**Compact RC hobby servo motor**

**Why**
- Our brand sells to people who build gliders and small model aircraft. They need a low-priced servo that moves a control surface through a pushrod.
- It is a cheap product: price comes before refinement.

**Performance at 4.8 V**
- 0.27 N m at stall, 0.1 N m in steady work
- 288 degrees a second
- At most 2.9 W at stall
- 25 N of rod force, 10.8 mm from the shaft's axis
- Free play at the arm: 1 degree or less

**Size and handling**
- 35 g or less with arm and lead
- 45 mm high or less, arm included
- The builder can set the arm's rest angle by hand to within 2 degrees
- The lead survives a 15 N tug
- Owners can replace broken drive parts with small screwdrivers and no soldering

**Fits**
- Tray opening 40.5 x 19 mm; four screws, 45.2 x 8.6 mm apart, in 2.6 mm eyelets; cushioned against airframe vibration
- Our existing arms: 23-tooth spline, 5.8 mm across
- Rod holes of 1.5 mm, 7.5 and 10.8 mm from the axis
- Receiver: three 0.64 mm square pins at 2.54 mm pitch; 4.8 to 6 V; pulses of 1 to 2 ms at 50 Hz for 90 degrees of travel

**Use**
- Fair-weather flying; no waterproofing asked

**Making**
- 60,000 a year
- The maker is a precision plastics moulder. Its closest band on a small bore is about 0.065 mm in all.
- Assembly is by hand at a bench, with no shimming or matching of parts.

---

## What the rod and the tray ask for

Heights count from the underside of the case. Stall torque gives 0.27 / 0.0108 = 25 N at the outer rod hole, but 0.27 / 0.0075 = 36 N at the inner one. The inner hole therefore sets the bearing and mounting loads.

The opening of 40.5 x 19 mm fixes the body. I take a case of 37 x 18 mm, with 1.1 mm skirts under the lugs that bring it to 39.7 mm.

A brushed motor of 15.4 x 14 mm gives 11,200 rpm, and 1.7 mN m at 0.6 A. The speed target allows a ratio of at most 11,200 x 6 / 288 = 233.3. At 91% efficiency a stage, four stages need at least 0.27 / (0.0017 x 0.686) = 232. The ratio has almost no freedom.

## Getting 233:1 into a narrow case

The gear room is 15.9 mm wide at its mouth. The last wheel, 15.3 mm across, nearly fills it.

| Choice | Taken | Alternative | Why it loses |
|---|---|---|---|
| Motor | upright, 15.4 mm of length | lying along the case | 18.4 mm with shaft and rear boss, and a right-angle stage |
| Stages | four | three | with the last at 24:9, the others need 9.35 each: 8:75 teeth, 22.5 mm across at module 0.3 |
| Axes | folded over two pins | four steps in a row | 33.5 mm of centres + 7.7 + 7.7 = 48.9 mm |
| Gears | plastic, brass motor pinion | all brass | three compound gears of 0.76 cm³ go from 1.1 to 6.5 g, and the servo from 31 to 36 g |
| Lower output bearing | moulded journal | second ball bearing | less play, but another bought part in a cheap product; the missed play reopens this |
| Angle sensor | on the output axis | beside it, geared | its own mesh adds lash to the reading |

The stages are 8:42, 10:43, 8:31 and 9:24, which makes 233.3:1. The first and third gears share the centre pin; the second runs on the end pin. The stack is 9.5 mm high, so we pay for the short length with height, where the brief has room.

The end pin lies only 0.5 mm off the motor's axis. It stands on a hollow tower over the motor pinion, and the second gear is a hat over that tower. The tower is cut back flat, so the first gear reaches the pinion and still drops on from above.

## Tooth loads choose the plastics

At stall the gears carry 8, 32, 112 and 272 mN m. The last mesh sees 0.112 / 0.00273 = 41 N, so module and face grow from 0.3 and 0.8 mm to 0.6 and 3.8 mm. The first two gears are acetal, which runs smoothly at speed. The third and the output gear are glass-filled nylon. I estimate root stresses up to 48 MPa in the acetal and 62 MPa in the nylon, to be tested.

At 6 V an unregulated motor would raise the 62 to about 78 MPa. The controller therefore holds the motor's mean voltage to 4.8 V, and a 6 V supply adds no torque.

The pins are 1.2 mm. About 45 N from the last mesh on a 9 mm span gives about 45 x 9 / 4 = 101 N mm; over a section modulus of 0.17 mm³ that is 600 MPa. They must be hardened steel.

## Holding the output shaft

The rod pulls 6.9 mm above the ball bearing, and the journal sits 8.5 mm below it. With 36 N on the rod and 41 N at the teeth, the upper bearing sees up to 76 N and the journal about 60 N. The ball bearing, 6 x 10 x 2.5 mm, goes on top. The journal is 5.34 mm across in a 5.4 mm bore, at about 60 / (5.4 x 2.4) = 4.6 MPa.

A rib on the output gear meets two posts in the cover 90 degrees to each side. At stall, 0.27 N m at about 6.1 mm puts 44 N on a post.

The horn has six arms on 23 teeth. These share no factor, so there are 138 settings, 2.6 degrees apart.

## Below the deck

The motor's spigot centres it in the deck. Four ribs grip the can by 0.04 mm each, a peg stops it turning, and foam pads hold it up. The potentiometer's bush sits in the hollow journal. Its blade enters a slot in the output gear, where four crush ribs take up the lash. Its 270 degrees exceed the 180 between the stops.

The board lies beside the motor, clamped between the middle case and posts on the bottom cover. It carries a microcontroller, a 3.3 V regulator and a bridge of four 4 A transistors, against 0.6 A at stall. A 2 A fuse cuts off a shorted bridge; with at most 0.05 ohm it costs 0.6 x 0.05 = 0.03 V.

The lead's three 1.2 mm wires leave through a rubber relief in the bottom seam, with a flange inside the case. Its bore is 0.15 mm tight all round the wires, and the seam squeezes it by 0.18 mm on each side. Two 0.6 mm wires run from the motor to a low plug under the board, 5 x 4 x 1.6 mm with its header, where 6.5 mm of height is free. Soldered to the board, they would keep owners from changing the motor. A bead on each side of the plug catches in the header.

## Pieces and their tools

At 60,000 a year moulds repay themselves, and machining every gear would not.

| Piece | Material | Process | What it asks of the shape |
|---|---|---|---|
| Top cover, middle case, bottom cover | PA6-GF30 | injection moulding | walls near 1 mm, long faces drafted, no slides: the lead's notch is split by the seam |
| First and second gear | acetal | injection moulding | three gates on the web, clear of the bore |
| Third and output gear | PA6-GF30 | injection moulding | gate scars sunk in wells or a notch |
| Motor pinion | brass C360 | turned, hobbed | teeth cut true to the bore |
| Horn | PA6 | injection moulding | star and socket in one half |
| Plug housing | PA6 | injection moulding | two slides for sockets and funnels |
| Grommets, strain relief | NBR | compression moulding | cores for the bores |
| Motor pads, label | foam, PET | die cutting | flat |
| Control board | FR4 | etched, reflowed | 0.8 mm thick |

Motor, its plug and header, potentiometer, bearing, pins, screws, contacts and wire are bought. The compound gears' bores are 1.23 +0.04 / -0.025 mm, the maker's closest band, which leaves 0.005 to 0.07 mm of play on the pins.

## Building it and mending it

1. Press the pins into the deck. Solder the plug's wires to the motor, press the pinion onto it and push the motor in from below.
2. Screw in the potentiometer. Thread the relief onto the lead, solder the board, press the motor's plug into its header and seat the relief.
3. From above, fit the first, second, output and third gears, then grease.
4. Press the bearing into the top cover and lower the cover. Close the bottom and drive four 1.7 x 22 mm screws.
5. Add grommets, label, horn and plug. Store neutral and travel, and test.

For a repair, the horn and four screws come off and the moulded gears come out from above, the output gear with a pull against its crush ribs; all soldered joints stay in the middle case. The output gear's slot also fits half a turn out, so the instructions must show which way its rib faces. The motor leaves from below, once its plug is prised off the board; the spare is sold with its pinion, wires and plug on.

## Check against the brief

| Target | Verdict |
|---|---|
| 0.27 N m stall | missed by about 2%: 0.272 calculated at a full 4.8 V, but fuse, lead and bridge, at an estimated 0.05 + 0.07 + 0.1 ohm, take 0.6 x 0.22 = 0.13 V and leave 0.272 x 4.67 / 4.8 = 0.265. The faster motor must make this up; to be tested |
| 0.1 N m steady | 37% of stall; motor heating to be tested |
| 288 degrees/s | missed: 288 only at the motor's free speed, which gear drag lowers. The motor must run faster at the same stall torque and current, which takes lower losses inside it, not just another winding; a drag test must show by how much, and suppliers whether they have one |
| 2.9 W | 4.8 x 0.6 = 2.88 W for the motor and about 0.02 W for the board: no reserve; to be tested |
| 25 N at 10.8 mm | missed with the torque: 0.265 / 0.0108 = 24.5 N; to be tested with the torque, and with the grommets' hold on the lugs |
| Play of 1 degree | missed: about 1.5 estimated at drawn sizes, 1.75 at the middle of the bands |
| 35 g | 31 g estimated; to be weighed |
| 45 mm high | met: 38.5 mm over both screw heads |
| Arm set within 2 degrees | met: 1.3 |
| 15 N tug | about 20 N estimated; to be tested |
| Repair without soldering | met for the horn and the moulded gears; the motor and its pressed pinion change as one piece with a plug, but the pull past the ribs is to be tested; how an owner changes the pressed gear pins and bearing has to be worked out |
| Tray and screws | met: 39.7 x 18 mm body, 45.2 x 8.6 mm pattern; the grommets have 2.6 mm bores, but the eyelets aren't in the model yet; passing the rubber relief through the opening is to be tested |
| Vibration | rubber grommets; to be tested |
| Spline, rod holes, receiver pins | met by size: 23 teeth, 5.8 mm across; 1.5 mm holes at 7.5 and 10.8 mm; sockets for 0.64 mm pins at 2.54 mm; the push fit of an existing arm is to be tested |
| Supply, pulses and 90 degrees | the stops leave room; to be tested once the controller's firmware is written |
| Fair weather | met; the seams are unsealed |
| Closest moulding band | met: no moulded bore has a band under 0.065 mm, but several fits use all of it |
| No shimming or matching | missed at the ends of the bands: at the loose end the gear pins and the bearing have no press left, so their seats must be drawn tighter; at the tight end the top cover's sockets are 0.015 mm smaller than the pins that should slip into them, so they must be drawn wider; there too the third gear has 0.005 mm of play and the journal none, so axes 0.06 mm too near can already jam the last mesh and must be held closer. To be tested: 0.2 to 0.25 mm of end float must take up the scatter of the moulded lengths |
| Low price | not costed |

The missed play is the price of moulded bores and a single ball bearing. A second ball bearing must replace the journal, a bought bush must line the third gear's bore, and the gear axes must be held closer: 0.06 mm too near, the last mesh loses 2 x 0.06 x tan 23.9° = 0.053 mm of backlash, has only 0.025, and could jam without the old float. Whether the moulder can hold that, and whether it reaches 1 degree, has to be worked out over the full bands; all three add cost. There is no slip clutch, so a hard blow on the horn can break teeth. The fuse doesn't trip on a jammed surface, which draws only 0.6 A and would heat the motor until the pulses stop. When the horn stays stuck, the controller therefore lowers the motor's voltage to 40% until the horn moves again. That leaves at most 0.4 x 0.27 = 0.108 N m, and less because friction doesn't fall with the voltage, so 0.1 N m of steady work isn't shown at this level. It cuts the heat from 2.88 W to 0.4 x 0.4 x 2.88 = 0.46 W. The level must be worked out again with the motor's friction; a heating test must confirm it and give the time after which it sets in. The voltage lost in the fuse, the lead and the bridge takes a little stall torque, so the faster motor must give its 1.7 mN m at 0.6 A on the voltage that is left, and the controller must hold it to that.

The model that follows doesn't have the faster motor, the second bearing, the bush, the closer axes, the redrawn seats and sockets or the eyelets yet. All of them hold up its release, and so do the controller's firmware and the heating test. The protection against overheating comes first, because a stuck servo could burn someone or set the aircraft alight.

design.py (build123d, millimetres) builds the pieces and their assembly, and ends with product, the parts list, where each made piece names the folder of its shop programs. Its other words: bodies: what moves as one, the first standing still; joins: how the copies of a body hold; joints: a tree, each at 0 in the pose drawn; stops: copies that meet at the end of a range; couples: gears, screws, belts and cables; cables: drawn only; order: each copy with the way it comes from, and how far; show: about six seconds of the product at work; stands: false if it is held, hung or bolted down; mounted: what a wall, door or bench holds; yearly: how many are made in a year; spec: the ratings, loads, sizes and flows of such a product; drives: what moves each axis; tools: tool points with their payload; tolerances: datums, sizes and fits that matter, by piece. Part 1 of 2:

FILE: design.py
"""Compact radio-control servo: a motor, four spur stages and a potentiometer in a three-piece moulded case."""
import math

from build123d import *


# Case. Its three pieces share one frame: heights count from the underside of the bottom cover.
CASE_L, CASE_W, CORNER_R = 37, 18, 0.6
WALL, DRAFT, DEEP_DRAFT = 1.0, 1.0, 0.6
SEAM, DECK, SHELF, RIDGE = 3.2, 18.8, 27, 30
SEAM_BREAK, EDGE_R, LEAD_IN = 0.12, 0.3, 0.3
STAND = 0.5  # the screw heads stand this proud of the underside
LEDGE, STEP_L, STEP_TOP = 0.2, 13, 25.6
SLOPE_FOOT, SLOPE_TOP, SLOPE_BLEND, FLANK, NOSE_R = -14.3, -11.9, 1.5, 0.8, 8.9
BOSS_D, BOSS_TOP = 13, 31.6
LABEL_X, LABEL_L, LABEL_W, LABEL_T, LABEL_R = -3.9, 7.0, 11.2, 0.1, 0.5
GROOVE_XS, GROOVE_W, GROOVE_DEPTH = (-10.7, -9.5, -8.3, 0.4, 1.6), 0.5, 0.15
LIP_T, LIP_H, LIP_PLAY, TAB_Y = 0.8, 0.8, 0.04, 4.0
DECK_FLOOR = 18.3  # the deck is sunk inside its lips
RIB_T, INSIDE_R, CLEAR = 0.9, 0.25, 0.2  # CLEAR is the gap round parts that drop in

# Lugs and grommets
LUG_END, LUG_TOP, LUG_T, LUG_R = 24.5, 23, 2.2, 0.8
GUSSET_T, GUSSET_ROOT, GUSSET_TIP = 1.1, 1.9, 0.6
SKIRT_X, SKIRT_T, SKIRT_FOOT = 19.3, 1.1, 12.9
MOUNT_X, MOUNT_Y, SEAT_D, SEAT_MOUTH = 22.6, 4.3, 4.2, 3.2
GROMMET_D, GROMMET_BORE, GROMMET_FLANGE, GROMMET_R = 5.5, 2.6, 2.0, 1.2

# Case screws
SCREW_X, SCREW_Y, HEAD_RECESS, HEAD_ROOM = 16.3, 6.8, 0.9, 2.0
SCREW_D, SCREW_L, SCREW_HOLE, SCREW_PILOT = 1.7, 22, 1.9, 1.35
TUBE_R, PILLAR_R, PILOT_TOP = 1.95, 1.7, 25.8

# Gear train, from the motor to the output
# At stall the acetal teeth bear up to 48 MPa at their roots and the glass-filled ones 62.
# Bores, journal and pin sockets are precision mouldings: their ground core pins and bushes are tuned to the bands of the fits.
MODULES = (0.3, 0.3, 0.4, 0.6)
TEETH = ((8, 42), (10, 43), (8, 31), (9, 24))  # pinion and wheel of each stage
FACES = (0.8, 1.3, 2.4, 3.8)  # of the wheels, all of it in mesh
MOTOR_CENTRES, PIN_CENTRES, OUTPUT_CENTRES = 7.5, 8, 10  # each from the centre pin
CENTRES = (MOTOR_CENTRES, PIN_CENTRES, PIN_CENTRES, OUTPUT_CENTRES)
PRESSURE_ANGLES = (20, 20, 20, 22.5)
SHIFTS = (0.5, 0.4, 0.5, 0.35)  # the pinions' profile shift in modules
ADDENDA = ((0.85, 1), (0.95, 1), (0.85, 1), (0.95, 0.95))  # in modules, cut back for tip lands of 0.3 module
FLANK_DEPTH = 0.75  # in modules under the shifted pitch circle, where the round root begins
BACKLASHES = (0.04, 0.04, 0.03, 0.025)
RATIOS = [wheel / pinion for pinion, wheel in TEETH]
OUTPUT_X = 8.6
CENTRE_X = OUTPUT_X - OUTPUT_CENTRES
MOTOR_X, END_X = CENTRE_X - MOTOR_CENTRES, CENTRE_X - PIN_CENTRES
END_PLAY, GEAR_GAP = 0.1, 0.4  # at each thrust face, and between gears that pass over each other
SEAT_PLAY = 0.05  # under the first gear, and at the strain relief's inner flange
GEAR1_Z = DECK_FLOOR + CLEAR + SEAT_PLAY  # the undersides of the teeth
GEAR2_Z = GEAR1_Z + FACES[0] + GEAR_GAP
GEAR3_Z = GEAR2_Z + FACES[1] + GEAR_GAP
GEAR3_WHEEL_Z = GEAR3_Z + FACES[3] + GEAR_GAP
GEARS_TOP = GEAR3_WHEEL_Z + FACES[2]
GEAR3_DISH, GEAR3_RIM_R, THRUST_D, THRUST_H = 0.7, 2.1, 2.4, 0.15
HAT_R, HAT_WALL = 4.0, 0.85
GATES, GATE_RS = 3, (2.2, 4.6, 3.1)  # pin gates in a ring on the first, second and third gear
GATE_WELL_D, GATE_WELL = 1.3, 0.12  # wells keep their scars under a face that passes another piece
GATE_ROOM = 0.3  # the depth of the second gear's wells, and of the groove in the deck under the first gear's scars
PIN_D, PIN_PLAY, PIN_PRESS, PIN_BOSS_D, BORE_BREAK = 1.2, 0.03, 0.03, 3.0, 0.1
GEAR_BORE = PIN_D + PIN_PLAY
PIN_TOP, CENTRE_PIN_L, END_PIN_L = 29.25, 12.5, 8.5
TOWER_R, TOWER_POST_R, TOWER_CEILING, TOWER_TOP = 2.9, 1.4, 19.9, 23.1
TOWER_FACE_X = END_X + TOWER_POST_R + 0.02  # the first gear drops onto its pin past this face
SLIP = 0.02  # parts that slide on by hand and only locate

# Output shaft
JOURNAL_D, JOURNAL_TOP, JOURNAL_PLAY, JOURNAL_FOOT_D = 5.4, 22.6, 0.06, 6.4
OUTPUT_Z = GEAR2_Z  # the hub's underside
HUB_D, OUTPUT_RIM_R, OUTPUT_WEB, COLLAR_D = 7.6, 5.1, 1.3, 6.4
BEARING_BORE, BEARING_OD, BEARING_W, BEARING_Z = 6, 10, 2.5, 28.3  # MR106
SHAFT_HOLE, SEAT_PRESS = 7.6, 0.04
SPLINE_TEETH, SPLINE_D, SPLINE_ROOT, SPLINE_GRIP = 23, 5.8, 5.2, 0.02
SPLINE_FOOT, SPLINE_TOP = 31.8, 35.1
GATE_NOTCH_W, GATE_NOTCH = 1.4, 0.5  # keeps the gate's scar under the horn's seat
TRAVEL, STOP_ARC, STOP_R, STOP_H, STOP_CORE_D = 90, 26, 6.9, 2.7, 1.1

# Horn
HORN_ANGLE, HORN_TOP, HORN_FOOT = -3, 37.5, 32
ARMS, ARM_T, LOBE_R, ARM_ROOT_R = 6, 2.2, 1.9, 6.8
RING_R, RING_W, RING_T, LOBE_BLEND = 11.4, 1.5, 1.2, 2.5
LINK_RS, LINK_HOLE = (7.5, 10.8), 1.5
HORN_HUB_D, HORN_WELL_D, HORN_WELL = 8.8, 6.8, 1.3
HORN_HEAD_D, HORN_HEAD_H = 6.3, 1.8
HORN_SCREW_D, HORN_SCREW_L, HORN_PILOT, HORN_HOLE = 2.6, 8, 2.05, 2.8

# Motor and potentiometer
MOTOR_D, MOTOR_L, MOTOR_Z, MOTOR_BOSS_D, MOTOR_BOSS_H = 15.4, 14, 16.2, 4, 1.4
MOTOR_SHAFT_D, MOTOR_PEG_Y, MOTOR_PEG_D, MOTOR_TAB_Y, MOTOR_TAB_H = 1.0, 4.8, 1.2, 5.2, 0.9
CRADLE_FOOT, CRADLE_RAMP, CRADLE_GRIP, PARTITION_T = 5, 1.2, 0.04, 1.1  # each of four ribs presses this far on the can
PINION_Z, PINION_L, PINION_BORE = MOTOR_Z + MOTOR_BOSS_H + CLEAR, 1.8, MOTOR_SHAFT_D
KNURL_D = 1.04
PAD_L, PAD_W, PAD_T, PAD_X, PAD_R = 3.5, 7, 1.6, 4.4, 0.5  # squeezed to 1.2 under the motor
UNIT_PLAY = 0.05  # inside the motor, the potentiometer and the motor's header
POT_W, POT_H, POT_BUSH_D, POT_BUSH_H, POT_SHAFT_D, POT_BLADE, POT_TOP = 9.6, 4.5, 4, 1.2, 3, 1.4, 25.2
POT_FLOAT = 0.25  # the blade's room all round in its slot in the output gear
POT_RIB_D, POT_RIB_Y, POT_RIB_L, POT_RIB_NOSE, POT_GRIP = 0.6, 0.9, 1.7, 0.5, 0.02  # each of four ribs in the slot presses POT_GRIP on the blade
POT_EAR_X, POT_EAR_T, POT_SCREW_L, POT_LEG_X, POT_PITCH = 6.7, 0.5, 4, -6.1, 2.5
POT_Z = DECK_FLOOR - WALL

# Bands of the fits, under and over the size as drawn
GEAR_BORE_BAND, PIN_SOCKET_BAND, SPIGOT_BAND = [-0.025, 0.04], [-0.035, 0.03], [-0.02, 0.055]
JOURNAL_BAND, JOURNAL_BORE_BAND = [-0.05, 0.03], [-0.03, 0.05]
SHAFT_BAND, SEAT_BAND = [-0.06, 0.02], [-0.055, 0.04]
PINION_BORE_BAND, POT_RIB_BAND = [0, 0.02], [-0.02, 0.045]
AXIS_ZONE = 0.12  # the diameter within which each axis lies, measured from the centre pin

# Board
BOARD_X0, BOARD_X1, BOARD_W, BOARD_T, BOARD_Z = 0.3, 17.1, 15.4, 0.8, 7.5
BOARD_NOTCH_X, BOARD_NOTCH_Y, BOARD_REST_XS, BOARD_REST, BOARD_NIP = 14.1, 4.6, (2.0, 12.6), 0.7, 0.03
LEAD_PAD_X, LEAD_PAD_PITCH, WIRE_HOLE = 11.8, 2.0, 0.8
HEADER_X, HEADER_L, HEADER_W, HEADER_H, HEADER_WALL, MOTOR_PLUG_PITCH = 5.5, 4.0, 5.0, 1.6, 0.4, 1.2  # HEADER_X is its mouth, toward the motor
CATCH, CATCH_L, CATCH_H = 0.25, 2.0, 0.4  # the beads on the motor plug's sides

# Lead, strain relief and plug
WIRE_D, MOTOR_WIRE_D = 1.2, 0.6
RELIEF_W, RELIEF_H, RELIEF_R = 4.0, 3.8, 0.8
RELIEF_COLLAR, RELIEF_L, RELIEF_FLANGE, RELIEF_BEAD = 3.3, 7.0, 0.8, 0.35
RELIEF_SQUEEZE = 0.18  # on each side: the closed seam presses the rubber onto the wires
RELIEF_GRIP, RELIEF_ANCHOR = 0.15, 1.6  # stretched this far all round the wires, it holds about 20 N; its inner flange's length
PLUG_L, PLUG_W, PLUG_H, PLUG_PITCH = 14.4, 8.0, 3.0, 2.54  # sockets for 0.64 square pins at 2.54 pitch
PLUG_GRIP, PLUG_KEY, PLUG_BEVEL, PLUG_BEAD, PLUG_BEAD_L = 4.8, 0.6, 0.6, 0.3, 0.7
PLUG_NOSE, PLUG_WINDOW, PLUG_GROOVE, PLUG_SLOT_W = 0.7, 4.4, 9.0, 1.1
PLUG_NOTCH_L, PLUG_NOTCH_DEPTH = 2.6, 0.45
SOCKET_Z, SOCKET_W, CONTACT_W, CONTACT_L = 1.5, 1.48, 1.36, 11.5
PLUG_AT, PLUG_ANGLE = (-44.8, 14.3, 0), 12

UP = (Align.CENTER, Align.CENTER, Align.MIN)
DOWN = (Align.CENTER, Align.CENTER, Align.MAX)
SCREWS = [(sx * SCREW_X, sy * SCREW_Y) for sx in (-1, 1) for sy in (-1, 1)]
MOUNTS = [(sx * MOUNT_X, sy * MOUNT_Y) for sx in (-1, 1) for sy in (-1, 1)]
BUNDLE = [(WIRE_D / 2, -WIRE_D * math.sqrt(3) / 4), (-WIRE_D / 2, -WIRE_D * math.sqrt(3) / 4), (0, WIRE_D * math.sqrt(3) / 4)]  # y, z of the wires in the relief
COVER_ROOM_L, COVER_ROOM_W = CASE_L - 2 * (LEDGE + WALL) + 0.3, CASE_W - 2 * (LEDGE + WALL) + 0.3
OUTPUT_TEETH_TOP = GEAR3_WHEEL_Z - GEAR_GAP
HAT_CROWN = GEAR3_WHEEL_Z - GEAR_GAP - HAT_WALL


def polar(r, degrees):
    return r * math.cos(math.radians(degrees)), r * math.sin(math.radians(degrees))


def level(z):
    """A sketch plane at height z that extrudes upward."""
    return Plane.XY.offset(z)


def ceiling(z):
    """A sketch plane at height z that extrudes downward."""
    return Plane((0, 0, z), x_dir=(1, 0, 0), z_dir=(0, 0, -1))


def edges_at(builder, z):
    return builder.edges().filter_by(lambda e: abs(e.bounding_box().min.Z - z) < 1e-4 and abs(e.bounding_box().max.Z - z) < 1e-4)


def rims_at(builder, z, d):
    """The circular edges of diameter d at height z."""
    return edges_at(builder, z).filter_by(GeomType.CIRCLE).filter_by(lambda e: abs(e.radius - d / 2) < 0.04)


def involute(angle):
    return math.tan(angle) - angle


def teeth(stage, count, shift, addendum, phase):
    """An involute outline with fully round roots and a tooth at phase degrees; each gear gives half of the backlash."""
    module, alpha = MODULES[stage], math.radians(PRESSURE_ANGLES[stage])
    pitch_r = module * count / 2
    base_r, form_r, tip_r = pitch_r * math.cos(alpha), pitch_r + module * (shift - FLANK_DEPTH), pitch_r + module * (shift + addendum)
    thickness = module * (math.pi / 2 + 2 * shift * math.tan(alpha)) - BACKLASHES[stage] / 2

    def half(r):
        return math.degrees(thickness / (2 * pitch_r) + involute(alpha) - involute(math.acos(min(base_r / r, 1))))

    radii = [form_r + (tip_r - form_r) * k / 6 for k in range(7)]
    step = 360 / count
    with BuildLine() as tooth:
        for side in (-1, 1):
            flank = Spline(*[polar(r, side * half(r)) for r in radii])
        ThreePointArc(polar(tip_r, -half(tip_r)), (tip_r, 0), polar(tip_r, half(tip_r)))
        TangentArc(flank @ 0, polar(form_r, step - half(form_r)), tangent=-(flank % 0))
    with BuildSketch() as outline:
        add(Face(Wire([edge.rotate(Axis.Z, phase + k * step) for k in range(count) for edge in tooth.edges()])))
    return outline.sketch


def toward_wheel(stage):
    """The way from a stage's pinion to its wheel, in degrees: the second stage runs back toward the motor."""
    return 180 if stage == 1 else 0


def pinion_of(stage):
    return teeth(stage, TEETH[stage][0], SHIFTS[stage], ADDENDA[stage][0], toward_wheel(stage))


def pinion_tip_r(stage):
    return MODULES[stage] * (TEETH[stage][0] / 2 + SHIFTS[stage] + ADDENDA[stage][0])


def wheel_of(stage):
    """The wheel has a gap toward its pinion; its shift takes up what the centre distance and the pinion leave."""
    count, both, alpha = TEETH[stage][1], sum(TEETH[stage]), math.radians(PRESSURE_ANGLES[stage])
    working = math.acos(MODULES[stage] * both / 2 * math.cos(alpha) / CENTRES[stage])
    shift = both * (involute(working) - involute(alpha)) / (2 * math.tan(alpha)) - SHIFTS[stage]
    return teeth(stage, count, shift, ADDENDA[stage][1], toward_wheel(stage) + 180 + 180 / count)


def serration(grip=0.0):
    """The outline of the horn's spline; the socket is smaller by grip."""
    step = 360 / SPLINE_TEETH
    corners = ((SPLINE_D, -0.1), (SPLINE_D, 0.1), (SPLINE_ROOT, 0.42), (SPLINE_ROOT, 0.58))
    with BuildSketch() as outline:
        Polygon(*[polar(d / 2 - grip, (k + part) * step) for k in range(SPLINE_TEETH) for d, part in corners], align=None)
    return outline.sketch


def sector(r0, r1, a0, a1):
    with BuildSketch() as outline:
        with BuildLine():
            for r in (r0, r1):
                ThreePointArc(polar(r, a0), polar(r, (a0 + a1) / 2), polar(r, a1))
            for a in (a0, a1):
                Line(polar(r0, a), polar(r1, a))
        make_face()
    return outline.sketch


def corner_blocks(r):
    """Four blocks, each round a case screw with radius r and reaching out past its corner."""
    with BuildSketch() as blocks:
        with Locations(*[(x + math.copysign(r, x), y + math.copysign(r, y)) for x, y in SCREWS]):
            RectangleRounded(4 * r, 4 * r, r)
    return blocks.sketch


def room(mouth, length, width, depth, r, angle):
    """The drafted inside of a case piece, from its mouth's plane inward; it leaves a block of radius r round each screw."""
    with BuildPart() as solid:
        with BuildSketch(mouth):
            Rectangle(length, width)
            add(corner_blocks(r), mode=Mode.SUBTRACT)
        extrude(amount=depth)
        draft(solid.faces().filter_by(lambda face: abs(face.normal_at().Z) < 0.5), mouth, angle)
        far_z = (mouth.origin + mouth.z_dir * depth).Z
        corners = solid.edges().filter_by(lambda e: e.bounding_box().size.Z > depth / 2 and (abs(e.center().X) > length / 2 - 0.2 or abs(e.center().Y) > width / 2 - 0.2))
        fillet(corners + edges_at(solid, far_z), INSIDE_R)
    return solid.part


def hood(block, inset):
    """The gear hood, cut from a block: shelves, slope, leaning flanks and round nose, all set in by inset."""
    shelf, ridge = SHELF - inset, RIDGE - inset
    flank_y = CASE_W / 2 - LEDGE - (SHELF - LUG_TOP) * math.tan(math.radians(DRAFT)) - 0.9 * inset
    with BuildPart() as solid:
        add(block)
        with BuildSketch(Plane.XZ):
            Polygon((-CASE_L, shelf), (SLOPE_FOOT + inset / 2, shelf), (SLOPE_TOP + inset / 2, ridge), (-CASE_L, ridge), align=None)
            fillet(vertices().group_by(Axis.Y)[0].sort_by(Axis.X)[-1], SLOPE_BLEND)
        extrude(amount=CASE_W, both=True, mode=Mode.SUBTRACT)
        with BuildSketch(Plane.YZ):
            Polygon((flank_y + FLANK, 2 * (shelf - EDGE_R) - ridge), (flank_y + FLANK, ridge), (flank_y - FLANK, ridge), align=None)
            mirror(about=Plane.YZ)
        extrude(amount=CASE_L, both=True, mode=Mode.SUBTRACT)
        with BuildPart(mode=Mode.SUBTRACT):
            with Locations((OUTPUT_X, 0, shelf)):
                Box(CASE_W, 2 * CASE_W, ridge - shelf, align=(Align.MIN, Align.CENTER, Align.MIN))
                Cone(NOSE_R - inset, NOSE_R - inset - 0.1, ridge - shelf, align=UP, rotation=(0, 0, 180), mode=Mode.SUBTRACT)
    return solid.part


def relief_plan(grow_w=0.0, grow_h=0.0):
    """The strain relief's section."""
    with BuildSketch() as plan:
        RectangleRounded(RELIEF_W + 2 * grow_w, RELIEF_H + 2 * grow_h, RELIEF_R)
    return plan.sketch


def lead_notch():
    """The notch in the bottom seam, tighter than the strain relief."""
    return Plane.YZ.offset(CASE_L / 2) * Pos(0, SEAM) * relief_plan(-RELIEF_SQUEEZE, -RELIEF_SQUEEZE)


def make_top_cover():
    with BuildPart() as block:
        with BuildSketch(level(LUG_TOP)):
            RectangleRounded(CASE_L - 2 * LEDGE, CASE_W - 2 * LEDGE, CORNER_R)
        extrude(amount=RIDGE - LUG_TOP, taper=DRAFT)
    with BuildPart() as cover:
        # Gear hood with the bearing's boss
        add(hood(block.part, 0))
        upper = cover.edges().filter_by(lambda e: e.bounding_box().min.Z > SHELF - 0.01)
        hollows = upper.filter_by(lambda e: e.center().Z < SHELF + WALL and e.length > CASE_W / 2 and abs(e.center().X) < CASE_L / 2 - WALL / 2)
        fillet(upper - hollows, EDGE_R)
        with Locations((OUTPUT_X, 0, RIDGE)):
            Cone(BOSS_D / 2, BOSS_D / 2 - 0.1, BOSS_TOP - RIDGE, align=UP)
        fillet(edges_at(cover, BOSS_TOP), EDGE_R)
        # Band and lugs, drafted down from the parting at the lugs' top, and the step on each side
        with BuildSketch(ceiling(LUG_TOP)):
            RectangleRounded(CASE_L, CASE_W, CORNER_R)
        extrude(amount=LUG_TOP - DECK, taper=DRAFT)
        chamfer(edges_at(cover, DECK), SEAM_BREAK)
        with BuildSketch(ceiling(LUG_TOP)):
            RectangleRounded(2 * LUG_END, CASE_W, LUG_R)
        extrude(amount=LUG_T, taper=DRAFT)
        with BuildSketch(level(LUG_TOP)):
            Rectangle(STEP_L, CASE_W)
        extrude(amount=STEP_TOP - LUG_TOP, taper=DRAFT)
        # A gusset over each lug and a skirt under it
        with BuildSketch(Plane.XZ):
            Polygon((CASE_L / 2 - WALL, LUG_TOP), (LUG_END, LUG_TOP), (LUG_END, LUG_TOP + GUSSET_TIP), (CASE_L / 2 - WALL, LUG_TOP + GUSSET_ROOT), align=None)
            mirror(about=Plane.YZ)
        extrude(amount=GUSSET_T / 2, both=True)
        for side in (-1, 1):
            with BuildSketch(ceiling(LUG_TOP - LUG_T)):
                with Locations((side * SKIRT_X, 0)):
                    Rectangle(SKIRT_T, CASE_W - 2 * SEAM_BREAK)
            extrude(amount=LUG_TOP - LUG_T - SKIRT_FOOT, taper=DEEP_DRAFT)
            with Locations((side * CASE_L / 2, 0, LUG_TOP - LUG_T)):
                Box(WALL, CASE_W - 2 * CORNER_R, LUG_TOP - LUG_T - DECK - SEAM_BREAK, align=DOWN)
        # Open seats for the grommets
        with BuildSketch(level(LUG_TOP - LUG_T)):
            with Locations(*MOUNTS):
                Circle(SEAT_D / 2)
            with Locations(*[(math.copysign(LUG_END, x), y) for x, y in MOUNTS]):
                Rectangle(SEAT_MOUTH, SEAT_MOUTH)
        extrude(amount=LUG_T, mode=Mode.SUBTRACT)
        # Label recess and grooves
        with BuildSketch(ceiling(RIDGE)):
            with Locations((LABEL_X, 0)):
                RectangleRounded(LABEL_L + 0.2, LABEL_W + 0.2, LABEL_R)
        extrude(amount=LABEL_T, mode=Mode.SUBTRACT)
        with Locations(*[(x, 0, RIDGE) for x in GROOVE_XS]):
            Box(GROOVE_W, LABEL_W + 0.2, GROOVE_DEPTH, align=DOWN, mode=Mode.SUBTRACT)
        # Gear room, screw pillars, bearing pocket, pin sockets and the two stops
        add(hood(room(level(DECK), COVER_ROOM_L, COVER_ROOM_W, RIDGE - WALL - DECK, PILLAR_R, DEEP_DRAFT), WALL), mode=Mode.SUBTRACT)
        with Locations((OUTPUT_X, 0, BEARING_Z)):
            Cylinder(BEARING_OD / 2 + WALL, RIDGE - BEARING_Z, align=UP)
            Cylinder((BEARING_OD - SEAT_PRESS) / 2, BEARING_W, align=UP, mode=Mode.SUBTRACT)
            Cylinder(SHAFT_HOLE / 2, BOSS_TOP - BEARING_Z, align=UP, mode=Mode.SUBTRACT)
        chamfer(rims_at(cover, BEARING_Z, BEARING_OD), LEAD_IN)
        stop_in, stop_out = BEARING_OD / 2 + LEAD_IN, NOSE_R - WALL + 0.1
        with BuildSketch(Plane((OUTPUT_X, 0, OUTPUT_TEETH_TOP + LEAD_IN))):
            add(sector(stop_in, stop_out, TRAVEL + STOP_ARC / 2, TRAVEL + 3 * STOP_ARC / 2))
            with Locations(polar((stop_in + stop_out) / 2, TRAVEL + STOP_ARC)):
                Circle(STOP_CORE_D / 2, mode=Mode.SUBTRACT)
            mirror(about=Plane.XZ)
        extrude(amount=RIDGE - WALL - OUTPUT_TEETH_TOP - LEAD_IN)
        for x, z in ((CENTRE_X, GEARS_TOP - GEAR3_DISH + END_PLAY), (END_X, GEARS_TOP + END_PLAY)):
            with Locations((x, 0, z)):
                Cylinder(PIN_BOSS_D / 2, RIDGE - WALL - z, align=UP)
                Cylinder((PIN_D + SLIP) / 2, PIN_TOP + END_PLAY - z, align=UP, mode=Mode.SUBTRACT)
            chamfer(rims_at(cover, z, PIN_D), LEAD_IN * 2 / 3)
        with Locations(*[(x, y, DECK) for x, y in SCREWS]):
            Cylinder(SCREW_PILOT / 2, PILOT_TOP - DECK, align=UP, mode=Mode.SUBTRACT)
        chamfer(rims_at(cover, DECK, SCREW_PILOT), LEAD_IN * 2 / 3)
    return cover.part


def make_middle_case():
    with BuildPart() as case:
        with BuildSketch(level(SEAM)):
            RectangleRounded(CASE_L, CASE_W, CORNER_R)
        extrude(amount=DECK - SEAM, taper=DEEP_DRAFT)
        chamfer(edges_at(case, SEAM) + edges_at(case, DECK), SEAM_BREAK)
        # Room under the deck, with a tube at each corner, and the ribs that the motor seats on
        lean = (POT_Z - SEAM) * math.tan(math.radians(DEEP_DRAFT))
        add(room(level(SEAM), CASE_L - 2 * WALL, CASE_W - 2 * WALL, POT_Z - SEAM, TUBE_R - lean, DEEP_DRAFT), mode=Mode.SUBTRACT)
        with BuildSketch(level(MOTOR_Z)):
            with Locations((MOTOR_X, 0)):
                Circle(MOTOR_BOSS_D / 2 + WALL)
                Rectangle(MOTOR_D + WALL, RIB_T)
                Rectangle(MOTOR_PEG_D, CASE_W - WALL)
            with Locations((CENTRE_X, 0)):
                Circle(PIN_BOSS_D / 2)
        extrude(amount=POT_Z - MOTOR_Z)
        # Motor pocket: a partition, and four ribs that grip the can, each with a ramp
        partition_x = MOTOR_X + MOTOR_D / 2 + CLEAR + PARTITION_T / 2
        with BuildSketch(ceiling(POT_Z)):
            with Locations((partition_x, 0)):
                Rectangle(PARTITION_T, CASE_W - WALL)
        extrude(amount=POT_Z - CRADLE_FOOT, taper=DEEP_DRAFT)
        grip_r, side_wall = MOTOR_D / 2 - CRADLE_GRIP, (CASE_W - WALL) / 2
        for angle, wall_r in ((0, partition_x - MOTOR_X), (90, side_wall), (180, (CASE_L - WALL) / 2 + MOTOR_X), (270, side_wall)):
            with BuildSketch(Plane((MOTOR_X, 0, 0), x_dir=(*polar(1, angle), 0), z_dir=(*polar(1, angle - 90), 0))):
                Polygon((wall_r, CRADLE_FOOT), (wall_r, POT_Z), (grip_r, POT_Z), (grip_r, CRADLE_FOOT + CRADLE_RAMP), align=None)
            extrude(amount=RIB_T / 2, both=True)
        # The peg that keeps the motor from turning, and the board's four rests
        with Locations((MOTOR_X, MOTOR_PEG_Y, MOTOR_Z)):
            Cylinder((MOTOR_PEG_D - CLEAR) / 2, 0.8, align=DOWN)
        for x in BOARD_REST_XS:
            for side in (-1, 1):
                with BuildSketch(ceiling(POT_Z)):
                    with Locations((x, side * BOARD_W / 2)):
                        Rectangle(RIB_T + 0.1, 2 * BOARD_REST + 0.2)
                extrude(amount=POT_Z - BOARD_Z - BOARD_T, taper=DEEP_DRAFT)
        # Fence and screw boss for the potentiometer
        with Locations(*[(OUTPUT_X - 1, side * (POT_W / 2 + CLEAR + RIB_T / 2), POT_Z) for side in (-1, 1)]):
            Box(POT_W / 2, RIB_T, 1.5, align=DOWN)
        with BuildSketch(ceiling(POT_Z)):
            boss_r = POT_EAR_X - POT_W / 2 - CLEAR
            with Locations((OUTPUT_X + POT_EAR_X, 0)):
                Circle(boss_r)
                Rectangle(CASE_L / 2 - WALL / 2 - OUTPUT_X - POT_EAR_X, 2 * boss_r, align=(Align.MIN, Align.CENTER))
        extrude(amount=POT_H - POT_EAR_T, taper=DEEP_DRAFT)
        with Locations((OUTPUT_X + POT_EAR_X, 0, POT_Z + 0.1)):
            Cylinder(SCREW_PILOT / 2, POT_H, align=DOWN, mode=Mode.SUBTRACT)
        chamfer(rims_at(case, POT_Z - POT_H + POT_EAR_T, SCREW_PILOT), LEAD_IN * 2 / 3)
        # Lips that locate the top cover, and the sunk deck inside them
        with BuildSketch(level(DECK)):
            Rectangle(COVER_ROOM_L - 2 * LIP_PLAY, COVER_ROOM_W - 2 * LIP_PLAY)
            add(corner_blocks(PILLAR_R + 0.4), mode=Mode.SUBTRACT)
        extrude(amount=LIP_H)
        with BuildSketch(level(DECK_FLOOR)):
            Rectangle(COVER_ROOM_L - 2 * (LIP_PLAY + LIP_T), COVER_ROOM_W - 2 * (LIP_PLAY + LIP_T))
            add(corner_blocks(PILLAR_R + 0.4), mode=Mode.SUBTRACT)
        extrude(amount=DECK + LIP_H - DECK_FLOOR, mode=Mode.SUBTRACT)
        chamfer(edges_at(case, DECK + LIP_H), LEAD_IN / 2)
        # Hollow journal, the output gear's lower bearing, on a ribbed foot; its bore centres the potentiometer's bush
        with Locations((OUTPUT_X, 0, DECK_FLOOR)):
            Cylinder((JOURNAL_D - JOURNAL_PLAY) / 2, JOURNAL_TOP - DECK_FLOOR, align=UP)
            Cylinder(JOURNAL_FOOT_D / 2, OUTPUT_Z - GEAR_GAP - DECK_FLOOR, align=UP)
            Box(RIB_T, COVER_ROOM_W - 2 * LIP_T, LIP_H, align=UP)
        chamfer(edges_at(case, JOURNAL_TOP), LEAD_IN)
        with Locations((OUTPUT_X, 0, POT_Z)):
            Cylinder(POT_SHAFT_D / 2 + CLEAR, JOURNAL_TOP - POT_Z, align=UP, mode=Mode.SUBTRACT)
            Cylinder((POT_BUSH_D + SLIP) / 2, POT_BUSH_H + CLEAR, align=UP, mode=Mode.SUBTRACT)
        chamfer(rims_at(case, POT_Z, POT_BUSH_D), LEAD_IN)
        # Tower over the motor pinion, cut back clear of the first gear; it carries the end pin
        with BuildSketch(level(DECK_FLOOR)):
            with Locations((END_X, 0)):
                Circle(TOWER_R)
            with Locations((TOWER_FACE_X, 0)):
                Rectangle(TOWER_R, 2 * TOWER_R, align=(Align.MIN, Align.CENTER), mode=Mode.SUBTRACT)
        extrude(amount=TOWER_CEILING + RIB_T - DECK_FLOOR)
        with Locations((END_X, 0, TOWER_CEILING + RIB_T)):
            Cone(TOWER_POST_R, TOWER_POST_R - 0.02, TOWER_TOP - TOWER_CEILING - RIB_T, align=UP)
        with Locations((MOTOR_X, 0, MOTOR_Z)):
            Cylinder((MOTOR_BOSS_D + SLIP) / 2, TOWER_CEILING - MOTOR_Z, align=UP, mode=Mode.SUBTRACT)
        chamfer(rims_at(case, MOTOR_Z, MOTOR_BOSS_D), LEAD_IN)
        # The deck steps down round the centre pin, where the first gear's gate scars pass
        groove_r, groove_z = GATE_RS[0] + GATE_WELL_D / 2, DECK_FLOOR - GATE_ROOM
        with Locations((CENTRE_X, 0, groove_z)):
            Cylinder(groove_r + LIP_T, WALL, align=DOWN)
            Cylinder(groove_r, GATE_ROOM, align=UP, mode=Mode.SUBTRACT)
        # Sockets of the two gear pins: four flats are crushed by the pin, so the hub isn't stretched
        with Locations((CENTRE_X, 0, groove_z)):
            Cylinder(PIN_BOSS_D / 2, GEAR1_Z - SEAT_PLAY - groove_z, align=UP)
        for x, length, mouth in ((CENTRE_X, CENTRE_PIN_L, GEAR1_Z - SEAT_PLAY), (END_X, END_PIN_L, TOWER_TOP)):
            with BuildSketch(Plane((x, 0, PIN_TOP - length))):
                Circle((PIN_D + SLIP) / 2)
                Rectangle(PIN_D - PIN_PRESS, PIN_D - PIN_PRESS, mode=Mode.INTERSECT)
            extrude(amount=length, mode=Mode.SUBTRACT)
            with Locations((x, 0, mouth)):
                Cone(PIN_D / 2 - BORE_BREAK, PIN_D / 2 + BORE_BREAK, 2 * BORE_BREAK, align=DOWN, mode=Mode.SUBTRACT)
        # Screw holes and the upper half of the lead's notch
        with Locations(*[(x, y, SEAM) for x, y in SCREWS]):
            Cone(SCREW_HOLE / 2 + lean, SCREW_HOLE / 2 - 0.02, DECK - SEAM, align=UP, mode=Mode.SUBTRACT)
        extrude(lead_notch(), amount=-2 * WALL, mode=Mode.SUBTRACT)
    return case.part


def make_bottom_cover():
    with BuildPart() as cover:
        with BuildSketch(ceiling(SEAM)):
            RectangleRounded(CASE_L, CASE_W, CORNER_R)
        extrude(amount=SEAM, taper=2 * DRAFT)
        fillet(edges_at(cover, 0), EDGE_R)
        chamfer(edges_at(cover, SEAM), SEAM_BREAK)
        # Inside: the floor steps up over each screw head
        add(room(ceiling(SEAM), CASE_L - 2 * WALL, CASE_W - 2 * WALL, SEAM - HEAD_RECESS - WALL, TUBE_R - 0.15, DRAFT), mode=Mode.SUBTRACT)
        add(room(ceiling(SEAM), CASE_L - 2 * WALL, CASE_W - 2 * WALL, SEAM - WALL, HEAD_ROOM + RIB_T, DRAFT), mode=Mode.SUBTRACT)
        # Corner reliefs and holes for the screws
        extrude(corner_blocks(HEAD_ROOM), amount=HEAD_RECESS, mode=Mode.SUBTRACT)
        with Locations(*SCREWS):
            Cylinder(SCREW_HOLE / 2, SEAM, align=UP, mode=Mode.SUBTRACT)
        # Tabs that locate it in the middle case, and posts that clamp the board against its rests
        tab_x, lip_y = CASE_L / 2 - WALL - LIP_PLAY, CASE_W / 2 - WALL - LIP_PLAY
        with BuildSketch(level(WALL)):
            with GridLocations(2 * tab_x - LIP_T, 2 * TAB_Y, 2, 2):
                Rectangle(LIP_T, RIB_T)
            with Locations((CENTRE_X - 3 * WALL, 0)):
                with GridLocations(0, 2 * lip_y - LIP_T, 1, 2):
                    Rectangle(RIB_T, LIP_T)
        extrude(amount=SEAM + LIP_H - WALL)
        chamfer(edges_at(cover, SEAM + LIP_H), LEAD_IN / 2)
        with BuildSketch(level(WALL)):
            with GridLocations(2 * tab_x, 2 * TAB_Y, 2, 2):
                Rectangle(WALL / 2, RIB_T)
            with Locations(*[(x, 0) for x in (CENTRE_X - 3 * WALL, *BOARD_REST_XS)]):
                with GridLocations(0, 2 * lip_y, 1, 2):
                    Rectangle(RIB_T, WALL)
        extrude(amount=SEAM - WALL - SEAM_BREAK)
        for x in BOARD_REST_XS:
            for side in (-1, 1):
                with BuildSketch(level(WALL)):
                    with Locations((x, side * (lip_y - BOARD_REST + 0.1))):
                        Rectangle(RIB_T + 0.1, 2 * BOARD_REST - 0.3)
                extrude(amount=BOARD_Z + BOARD_NIP - WALL, taper=DEEP_DRAFT)
        # Lower half of the lead's notch
        extrude(lead_notch(), amount=-2 * WALL, mode=Mode.SUBTRACT)
    return cover.part


def make_motor_pinion():
    with BuildPart() as pinion:
        extrude(pinion_of(0), amount=PINION_L)
        Cylinder(PINION_BORE / 2, PINION_L, align=UP, mode=Mode.SUBTRACT)
    return pinion.part


def make_first_gear():
    height = GEAR3_Z - THRUST_H - END_PLAY - GEAR1_Z
    with BuildPart() as gear:
        extrude(wheel_of(0), amount=FACES[0])
        extrude(pinion_of(1), amount=height)
        Cylinder(GEAR_BORE / 2, height, align=UP, mode=Mode.SUBTRACT)
        chamfer(rims_at(gear, 0, GEAR_BORE), BORE_BREAK)
    return gear.part


def make_second_gear():
    height, crown, thrust = GEARS_TOP - GEAR2_Z, HAT_CROWN - GEAR2_Z, TOWER_TOP + END_PLAY - GEAR2_Z
    with BuildPart() as gear:  # a hat over the motor tower
        extrude(wheel_of(1), amount=FACES[1])
        Cone(HAT_R, HAT_R - 0.1, crown + HAT_WALL, align=UP)
        extrude(level(crown) * pinion_of(2), amount=height - crown)
        Cone(HAT_R - HAT_WALL, HAT_R - HAT_WALL - 0.1, crown, align=UP, mode=Mode.SUBTRACT)
        fillet(rims_at(gear, crown + HAT_WALL, 2 * HAT_R - 0.2), 0.6)
        fillet(edges_at(gear, crown) + rims_at(gear, FACES[1], 2 * HAT_R - 0.05), INSIDE_R)
        # The pinion's bevelled end leads the third gear into mesh
        with BuildSketch(Plane.XZ):
            tip_r = pinion_tip_r(2)
            Polygon((tip_r - LEAD_IN, height), (tip_r + LEAD_IN, height - 2 * LEAD_IN), (tip_r + LEAD_IN, height), align=None)
        revolve(axis=Axis.Z, mode=Mode.SUBTRACT)
        with PolarLocations(GATE_RS[1], GATES):
            Cylinder(GATE_WELL_D / 2, GATE_ROOM, align=UP, mode=Mode.SUBTRACT)
        # A hub inside the hat lengthens the bore against tilt
        with Locations((0, 0, thrust)):
            Cylinder(PIN_BOSS_D / 2, crown - thrust, align=UP)
        Cylinder(GEAR_BORE / 2, height, align=UP, mode=Mode.SUBTRACT)
        chamfer(rims_at(gear, thrust, GEAR_BORE), 2 * BORE_BREAK)
    return gear.part


def make_third_gear():
    wheel_z, face = GEAR3_WHEEL_Z - GEAR3_Z, FACES[2]
    with BuildPart() as gear:  # pinion down, dished wheel on top
        extrude(pinion_of(3), amount=wheel_z)
        extrude(level(wheel_z) * wheel_of(2), amount=face)
        with Locations((0, 0, wheel_z + face)):
            Cone(GEAR3_RIM_R - 0.1, GEAR3_RIM_R, GEAR3_DISH, align=DOWN, mode=Mode.SUBTRACT)
        fillet(edges_at(gear, wheel_z + face - GEAR3_DISH), INSIDE_R)
        with Locations((0, 0, wheel_z + face)), PolarLocations(GATE_RS[2], GATES):
            Cylinder(GATE_WELL_D / 2, GATE_WELL, align=DOWN, mode=Mode.SUBTRACT)
        # A thrust collar keeps its teeth off those of the first gear
        Cylinder(THRUST_D / 2, THRUST_H, align=DOWN)
        Hole(GEAR_BORE / 2)
        chamfer(rims_at(gear, -THRUST_H, GEAR_BORE), 2 * BORE_BREAK)
    return gear.part


def pot_blade(grow=0.0):
    """The section of the blade on the potentiometer's shaft, or of its slot, which is larger all round."""
    with BuildSketch() as section:
        Circle(POT_SHAFT_D / 2 + grow)
        Rectangle(POT_BLADE + 2 * grow, 2 * POT_SHAFT_D, mode=Mode.INTERSECT)
    return section.sketch


def make_output_gear():
    face = FACES[3]
    top, thrust, tip = OUTPUT_TEETH_TOP - OUTPUT_Z, JOURNAL_TOP + END_PLAY - OUTPUT_Z, SPLINE_TOP - OUTPUT_Z
    slot_top = POT_TOP + 2 * CLEAR - OUTPUT_Z
    with BuildPart() as gear:
        # Wheel, cored from below round its hub
        extrude(level(top - face) * wheel_of(3), amount=face)
        with Locations((0, 0, top - face)):
            Cone(OUTPUT_RIM_R, OUTPUT_RIM_R - 0.1, face - OUTPUT_WEB, align=UP, mode=Mode.SUBTRACT)
        Cone(HUB_D / 2 - 0.1, HUB_D / 2, top - OUTPUT_WEB, align=UP)
        fillet(edges_at(gear, top - OUTPUT_WEB), 2 * INSIDE_R)
        # Collar, the seat that slips into the bearing, spline, and the rib that meets the cover's stops
        with Locations((0, 0, top)):
            Cylinder(COLLAR_D / 2, BEARING_Z - END_PLAY - OUTPUT_TEETH_TOP, align=UP)
            Cylinder((BEARING_BORE - SLIP) / 2, SPLINE_FOOT - OUTPUT_TEETH_TOP, align=UP)
        chamfer(edges_at(gear, SPLINE_FOOT - OUTPUT_Z), LEAD_IN, (BEARING_BORE - SPLINE_D) / 2 - 0.02)
        extrude(level(top) * serration(), amount=tip - top)
        with BuildSketch(Plane.XZ):
            Polygon((SPLINE_ROOT / 2 - 0.1, tip), (SPLINE_D / 2 + 0.1, tip - LEAD_IN - 0.2), (SPLINE_D / 2 + 0.1, tip), align=None)
        revolve(axis=Axis.Z, mode=Mode.SUBTRACT)
        extrude(level(top) * sector(BEARING_BORE / 2, STOP_R, -STOP_ARC / 2, STOP_ARC / 2), amount=STOP_H, dir=(0, 0, 1))
        # Bore for the deck's journal, slot for the potentiometer's blade, pilot for the horn screw
        Cylinder(JOURNAL_D / 2, thrust, align=UP, mode=Mode.SUBTRACT)
        chamfer(rims_at(gear, 0, JOURNAL_D), LEAD_IN / 2)
        extrude(level(thrust) * pot_blade(POT_FLOAT), amount=slot_top - thrust, mode=Mode.SUBTRACT)
        with Locations((0, 0, tip)):
            Cylinder(HORN_PILOT / 2, HORN_SCREW_L, align=DOWN, mode=Mode.SUBTRACT)
        chamfer(rims_at(gear, tip, HORN_PILOT), LEAD_IN)
        # Four crush ribs with pointed noses turn the blade without lash
        with Locations((0, 0, slot_top - POT_RIB_L)), GridLocations(POT_BLADE + POT_RIB_D - 2 * POT_GRIP, 2 * POT_RIB_Y, 2, 2):
            Cylinder(POT_RIB_D / 2, POT_RIB_L, align=UP)
            Cone(POT_RIB_D / 6, POT_RIB_D / 2, POT_RIB_NOSE, align=DOWN)
        # The gate lies in a notch in the shaft's end
        with Locations((0, 0, tip)):
            Box(SPLINE_D, GATE_NOTCH_W, GATE_NOTCH, align=(Align.MAX, Align.CENTER, Align.MAX), mode=Mode.SUBTRACT)
    return gear.part


def make_horn():
    top, socket = HORN_TOP - HORN_FOOT, SPLINE_TOP - HORN_FOOT
    with BuildPart() as horn:
        # A six-armed star, tied by a thinner ring; the gaps between them are the windows
        with BuildSketch(ceiling(top)):
            with BuildLine():
                for k in range(ARMS):
                    arm, half = 360 * k / ARMS, 180 / ARMS
                    lobe = [Vector(polar(LINK_RS[1], arm)) + Vector(polar(LOBE_R, arm + a)) for a in (-73, 0, 73)]
                    Line(polar(ARM_ROOT_R, arm - half), lobe[0])
                    ThreePointArc(*lobe)
                    Line(lobe[2], polar(ARM_ROOT_R, arm + half))
            make_face()
            fillet(vertices().filter_by(lambda v: math.hypot(v.X, v.Y) < ARM_ROOT_R + 0.1), 0.5)
        extrude(amount=ARM_T)
        with BuildSketch(ceiling(top)):
            Circle(RING_R)
            with PolarLocations(LINK_RS[1], ARMS):
                Circle(LOBE_R)
            fillet(vertices().filter_by(lambda v: abs(math.hypot(v.X, v.Y) - RING_R) < 0.01), LOBE_BLEND)
            Circle(RING_R - RING_W, mode=Mode.SUBTRACT)
        extrude(amount=RING_T)
        Cone(HORN_HUB_D / 2 - 0.1, HORN_HUB_D / 2, top - ARM_T, align=UP)
        fillet(rims_at(horn, top - ARM_T, HORN_HUB_D), 0.5)
        # Linkage holes, and the well for the screw's head
        for r in LINK_RS:
            with PolarLocations(r, ARMS):
                Cylinder(LINK_HOLE / 2, top, align=UP, mode=Mode.SUBTRACT)
        with Locations((0, 0, top)):
            CounterBoreHole(HORN_HOLE / 2, HORN_WELL_D / 2, HORN_WELL)
        chamfer(rims_at(horn, top, HORN_WELL_D), 0.5)
        # Splined socket, a snug push fit, with its lead-in
        extrude(serration(SPLINE_GRIP), amount=socket, mode=Mode.SUBTRACT)
        Cone(SPLINE_D / 2 + 0.15, SPLINE_ROOT / 2 - 0.05, LEAD_IN + 0.1, align=UP, mode=Mode.SUBTRACT)
    return horn.part


def make_grommet():
    waist, top, r = LUG_T / 2, LUG_T / 2 + GROMMET_FLANGE, GROMMET_D / 2
    with BuildPart() as grommet:
        with BuildSketch(Plane.XZ):
            with BuildLine():
                Polyline((r - GROMMET_R, top), (GROMMET_BORE / 2, top), (GROMMET_BORE / 2, 0), (SEAT_D / 2, 0), (SEAT_D / 2, waist), (r - EDGE_R, waist))
                RadiusArc((r - EDGE_R, waist), (r, waist + EDGE_R), -EDGE_R)
                EllipticalCenterArc((r - GROMMET_R, waist + EDGE_R), GROMMET_R, GROMMET_FLANGE - EDGE_R, start_angle=0, arc_size=90)
            make_face()
            mirror(about=Plane.XZ)
        revolve(axis=Axis.Z)
        fillet(rims_at(grommet, top, GROMMET_BORE) + rims_at(grommet, -top, GROMMET_BORE), EDGE_R / 2)
    return grommet.part


def wire_way():
    """The strain relief's bore, tight on three wires in a bunch."""
    with BuildSketch() as way:
        Polygon(*BUNDLE, align=None)
        offset(amount=WIRE_D / 2 - RELIEF_GRIP)
    return way.sketch


def make_strain_relief():
    inside = -WALL - SEAT_PLAY
    with BuildPart() as relief:  # x = 0 is the case's end face
        extrude(Plane.YZ.offset(inside) * relief_plan(), amount=RELIEF_L - inside)
        extrude(Plane.YZ * relief_plan(RELIEF_BEAD, RELIEF_BEAD / 2), amount=RELIEF_COLLAR)
        extrude(Plane.YZ.offset(RELIEF_L) * relief_plan(1.5 * RELIEF_BEAD, RELIEF_BEAD), amount=-RELIEF_FLANGE)
        extrude(Plane.YZ.offset(inside) * relief_plan(RELIEF_FLANGE, RELIEF_BEAD / 2), amount=-RELIEF_ANCHOR)  # the flange inside the case
        fillet(relief.faces().sort_by(Axis.X)[-1].edges(), EDGE_R)
        extrude(Plane.YZ * wire_way(), amount=RELIEF_L, both=True, mode=Mode.SUBTRACT)
    return relief.part


def make_label():
    with BuildPart() as label:
        with BuildSketch():
            RectangleRounded(LABEL_L, LABEL_W, LABEL_R)
        extrude(amount=LABEL_T)
    return label.part


def make_motor_pad():
    with BuildPart() as pad:
        with BuildSketch():
            RectangleRounded(PAD_L, PAD_W, PAD_R)
        extrude(amount=PAD_T)
    return pad.part


SOCKET_YS = (-PLUG_PITCH, 0, PLUG_PITCH)


def plug_sockets(past=0.0):
    """The three drafted rooms for the contacts, from behind the nose to past the plug's back."""
    with BuildPart() as rooms:
        for y in SOCKET_YS:
            with BuildSketch(Plane((PLUG_L + past, y, SOCKET_Z), x_dir=(0, 1, 0), z_dir=(-1, 0, 0))):
                side = SOCKET_W + 2 * (PLUG_L + past - PLUG_NOSE) * math.tan(math.radians(DEEP_DRAFT))
                Rectangle(side, side)
            extrude(amount=PLUG_L + past - PLUG_NOSE, taper=DEEP_DRAFT)
    return rooms.part


def plug_mouths():
    """The three funnels that lead the receiver's pins in."""
    with BuildPart() as mouths:
        for y in SOCKET_YS:
            with BuildSketch(Plane((0, y, SOCKET_Z), x_dir=(0, 1, 0), z_dir=(1, 0, 0))):
                Rectangle(1.4, 1.4)
            extrude(amount=PLUG_NOSE, taper=18)
    return mouths.part


def make_plug_housing():
    with BuildPart() as plug:  # x = 0 is the mating face
        with BuildSketch():
            Rectangle(PLUG_L, PLUG_W, align=(Align.MIN, Align.CENTER))
            fillet(vertices().group_by(Axis.X)[0], 0.4)
        extrude(amount=PLUG_H, taper=DEEP_DRAFT)
        # Two bevels run from the nose to the grip: they key the plug in the receiver's bay
        with BuildSketch(Plane.YZ):
            Polygon((PLUG_W / 2, PLUG_H - PLUG_BEVEL), (PLUG_W / 2, PLUG_H), (PLUG_W / 2 - PLUG_BEVEL, PLUG_H), align=None)
            mirror(about=Plane.YZ)
        extrude(amount=PLUG_L - PLUG_GRIP + CLEAR, dir=(1, 0, 0), mode=Mode.SUBTRACT)
        with BuildSketch():
            with Locations((PLUG_L, PLUG_KEY / 2)):
                Rectangle(PLUG_GRIP, PLUG_W + PLUG_KEY, align=(Align.MAX, Align.CENTER))
        extrude(amount=PLUG_H, taper=DEEP_DRAFT)
        with BuildSketch():
            with Locations((PLUG_L, PLUG_KEY / 2)):
                Rectangle(PLUG_BEAD_L, PLUG_W + PLUG_KEY + 2 * PLUG_BEAD, align=(Align.MAX, Align.CENTER))
        extrude(amount=PLUG_H + PLUG_BEAD, taper=DEEP_DRAFT)
        add(plug_sockets(), mode=Mode.SUBTRACT)
        add(plug_mouths(), mode=Mode.SUBTRACT)
        # A window for each contact's lance, which runs on as a groove
        with Locations(*[(PLUG_NOSE, y, PLUG_H) for y in SOCKET_YS]):
            Box(PLUG_WINDOW - PLUG_NOSE, PLUG_SLOT_W, PLUG_H - SOCKET_Z, align=(Align.MIN, Align.CENTER, Align.MAX), mode=Mode.SUBTRACT)
            Box(PLUG_GROOVE - PLUG_NOSE, PLUG_SLOT_W, 0.15, align=(Align.MIN, Align.CENTER, Align.MAX), mode=Mode.SUBTRACT)
        # The outer windows break out through the bevels
        with Locations(*[(PLUG_WINDOW, side * (PLUG_PITCH + PLUG_W / 2) / 2, PLUG_H) for side in (-1, 1)]):
            Box(PLUG_NOTCH_L, PLUG_W / 2 - PLUG_PITCH, PLUG_NOTCH_DEPTH, align=(Align.MAX, Align.CENTER, Align.MAX), mode=Mode.SUBTRACT)
    return plug.part


def board_holes():
    """x, y and diameter of the holes for the lead and the potentiometer's legs."""
    return {"lead": [(LEAD_PAD_X, k * LEAD_PAD_PITCH, WIRE_HOLE) for k in (-1, 0, 1)],
            "pot": [(OUTPUT_X + POT_LEG_X, k * POT_PITCH, WIRE_HOLE) for k in (-1, 0, 1)]}


BOARD_OUTLINE = [(BOARD_X0, -BOARD_W / 2), (BOARD_NOTCH_X, -BOARD_W / 2), (BOARD_NOTCH_X, -BOARD_NOTCH_Y), (BOARD_X1, -BOARD_NOTCH_Y),
                 (BOARD_X1, BOARD_NOTCH_Y), (BOARD_NOTCH_X, BOARD_NOTCH_Y), (BOARD_NOTCH_X, BOARD_W / 2), (BOARD_X0, BOARD_W / 2)]


def make_control_board():
    with BuildPart() as board:
        with BuildSketch():
            Polygon(*BOARD_OUTLINE, align=None)
            fillet(vertices(), 0.8)
            for x, y, d in sum(board_holes().values(), []):
                with Locations((x, y)):
                    Circle(d / 2, mode=Mode.SUBTRACT)
        extrude(amount=BOARD_T)
    return board.part

# Bought parts

def make_motor():
    with BuildPart() as motor:  # z = 0 is the front face
        Cylinder(MOTOR_D / 2, MOTOR_L, align=DOWN)
        fillet(edges_at(motor, 0), 0.6)
        Cylinder(MOTOR_BOSS_D / 2, MOTOR_BOSS_H, align=UP)
        chamfer(edges_at(motor, MOTOR_BOSS_H), LEAD_IN)
        with Locations((0, 0, -MOTOR_L)):
            Cylinder(MOTOR_BOSS_D / 2, 1, align=DOWN)
            with GridLocations(0, 2 * MOTOR_TAB_Y, 1, 2):
                Box(1.4, 0.3, MOTOR_TAB_H, align=DOWN)
        with GridLocations(0, 2 * MOTOR_PEG_Y, 1, 2):
            Cylinder(MOTOR_PEG_D / 2, 1.2, align=DOWN, mode=Mode.SUBTRACT)
        with Locations((0, 0, -MOTOR_L)):
            Cylinder(MOTOR_SHAFT_D / 2 + 0.02, MOTOR_L + MOTOR_BOSS_H, align=UP, mode=Mode.SUBTRACT)
    return motor.part


def make_motor_shaft():
    with BuildPart() as shaft:
        with Locations((0, 0, -MOTOR_L + UNIT_PLAY)):
            Cylinder(MOTOR_SHAFT_D / 2, MOTOR_L - UNIT_PLAY + PINION_Z + PINION_L - MOTOR_Z, align=UP)
        chamfer(shaft.edges().filter_by(GeomType.CIRCLE), 0.15)
        # Eight fine ridges each bite 0.02 into the pinion; they are drawn as a plain band at their tips
        with Locations((0, 0, PINION_Z - MOTOR_Z)):
            Cylinder(KNURL_D / 2, PINION_L - LEAD_IN, align=UP)
    return shaft.part


def make_motor_header():
    with BuildPart() as header:  # z = 0 is the board's underside; it is open below and toward the motor
        Box(HEADER_L, HEADER_W, HEADER_H, align=(Align.MIN, Align.CENTER, Align.MAX))
        with Locations((0, 0, -HEADER_WALL)):
            Box(HEADER_L - HEADER_WALL, HEADER_W - 2 * HEADER_WALL, HEADER_H, align=(Align.MIN, Align.CENTER, Align.MAX), mode=Mode.SUBTRACT)
        # A window in each side wall for the plug's bead
        with Locations((HEADER_L / 2, 0, -(HEADER_H + HEADER_WALL) / 2)):
            Box(CATCH_L + 2 * UNIT_PLAY, 2 * HEADER_W, CATCH_H + 2 * UNIT_PLAY, mode=Mode.SUBTRACT)
    return header.part


def make_motor_plug():
    with BuildPart() as plug:  # z = 0 is the face that seats in the header; its contacts are drawn solid with it
        Box(HEADER_L - HEADER_WALL - UNIT_PLAY, HEADER_W - 2 * (HEADER_WALL + UNIT_PLAY), HEADER_H - HEADER_WALL, align=(Align.MIN, Align.CENTER, Align.MAX))
        with Locations((HEADER_L / 2, 0, -(HEADER_H - HEADER_WALL) / 2)):
            Box(CATCH_L, HEADER_W - 2 * (HEADER_WALL + UNIT_PLAY - CATCH), CATCH_H)
    return plug.part


def make_potentiometer():
    leg_foot = BOARD_Z - 0.8 - POT_Z
    with BuildPart() as pot:  # z = 0 is the mounting face
        with BuildSketch(ceiling(0)):
            RectangleRounded(POT_W, POT_W, 1)
        extrude(amount=POT_H)
        Cylinder(POT_BUSH_D / 2, POT_BUSH_H, align=UP)
        with BuildSketch(level(-POT_H)):
            with Locations((POT_EAR_X / 2, 0)):
                SlotCenterToCenter(POT_EAR_X, 3.4)
            with Locations((POT_EAR_X, 0)):
                Circle(SCREW_HOLE / 2, mode=Mode.SUBTRACT)
        extrude(amount=POT_EAR_T)
        with Locations(*[(POT_LEG_X, k * POT_PITCH, 1 - POT_H) for k in (-1, 0, 1)]):
            Box(0.3, 0.6, 1 - POT_H - leg_foot, align=DOWN)
            Box(-POT_LEG_X - POT_W / 2 + 0.1, 0.6, 0.3, align=(Align.MIN, Align.CENTER, Align.MAX))
        with Locations((0, 0, 1 - POT_H)):
            Cylinder(POT_SHAFT_D / 2 + 0.02, POT_H + POT_BUSH_H, align=UP, mode=Mode.SUBTRACT)
    return pot.part


def make_potentiometer_shaft():
    with BuildPart() as shaft:
        with Locations((0, 0, 1 + UNIT_PLAY - POT_H)):
            Cylinder(POT_SHAFT_D / 2, JOURNAL_TOP - 0.2 - POT_Z + POT_H - 1 - UNIT_PLAY, align=UP)
        extrude(pot_blade(), amount=POT_TOP - POT_Z)
        chamfer(edges_at(shaft, POT_TOP - POT_Z), LEAD_IN)
    return shaft.part


def make_bearing_inner():
    with BuildPart() as ring:
        Cylinder(BEARING_BORE / 2 + 0.55, BEARING_W, align=UP)
        Hole(BEARING_BORE / 2)
    return ring.part


def make_bearing_outer():
    with BuildPart() as ring:  # with its balls and cage
        Cylinder(BEARING_OD / 2, BEARING_W, align=UP)
        Hole(BEARING_OD / 2 - 0.55)
        with Locations((0, 0, 0.2)):
            Cylinder(BEARING_OD / 2 - 0.5, BEARING_W - 0.4, align=UP)
        Hole(BEARING_BORE / 2 + 0.6)
    return ring.part


def gear_pin(length):
    with BuildPart() as pin:
        Cylinder(PIN_D / 2, length, align=UP)
        chamfer(pin.edges().filter_by(GeomType.CIRCLE), 0.12)
    return pin.part


def make_centre_pin():
    return gear_pin(CENTRE_PIN_L)


def make_end_pin():
    return gear_pin(END_PIN_L)


def tapping_screw(d, length, head_d, head_h, rim_h):
    """A blunt thread-forming screw with a domed, cross-recessed head; z = 0 is the face that bears."""
    with BuildPart() as screw:
        with BuildSketch(Plane.XZ):
            with BuildLine():
                Polyline((0, head_h), (0, -length), (0.33 * d, -length), (d / 2, 0.25 * d - length), (d / 2, 0), (head_d / 2, 0), (head_d / 2, rim_h))
                EllipticalCenterArc((0, rim_h), head_d / 2, head_h - rim_h, start_angle=0, arc_size=90)
            make_face()
        revolve(axis=Axis.Z)
        for plane in (Plane.XZ, Plane.YZ):
            with BuildSketch(plane):
                Polygon((-0.62 * d, head_h + 0.01), (-0.2 * d, 0.1), (0.2 * d, 0.1), (0.62 * d, head_h + 0.01), align=None)
            extrude(amount=0.13 * d, both=True, mode=Mode.SUBTRACT)
        with Locations((0, 0, 0.1)):
            Cone(0.1 * d, 0.4 * d, head_h, align=UP, mode=Mode.SUBTRACT)
    return screw.part


def make_case_screw():
    return tapping_screw(SCREW_D, SCREW_L, 3.2, HEAD_RECESS + STAND, 0.7)


def make_potentiometer_screw():
    return tapping_screw(SCREW_D, POT_SCREW_L, 3.2, HEAD_RECESS + STAND, 0.7)


def make_horn_screw():
    return tapping_screw(HORN_SCREW_D, HORN_SCREW_L, HORN_HEAD_D, HORN_HEAD_H, 0.6)
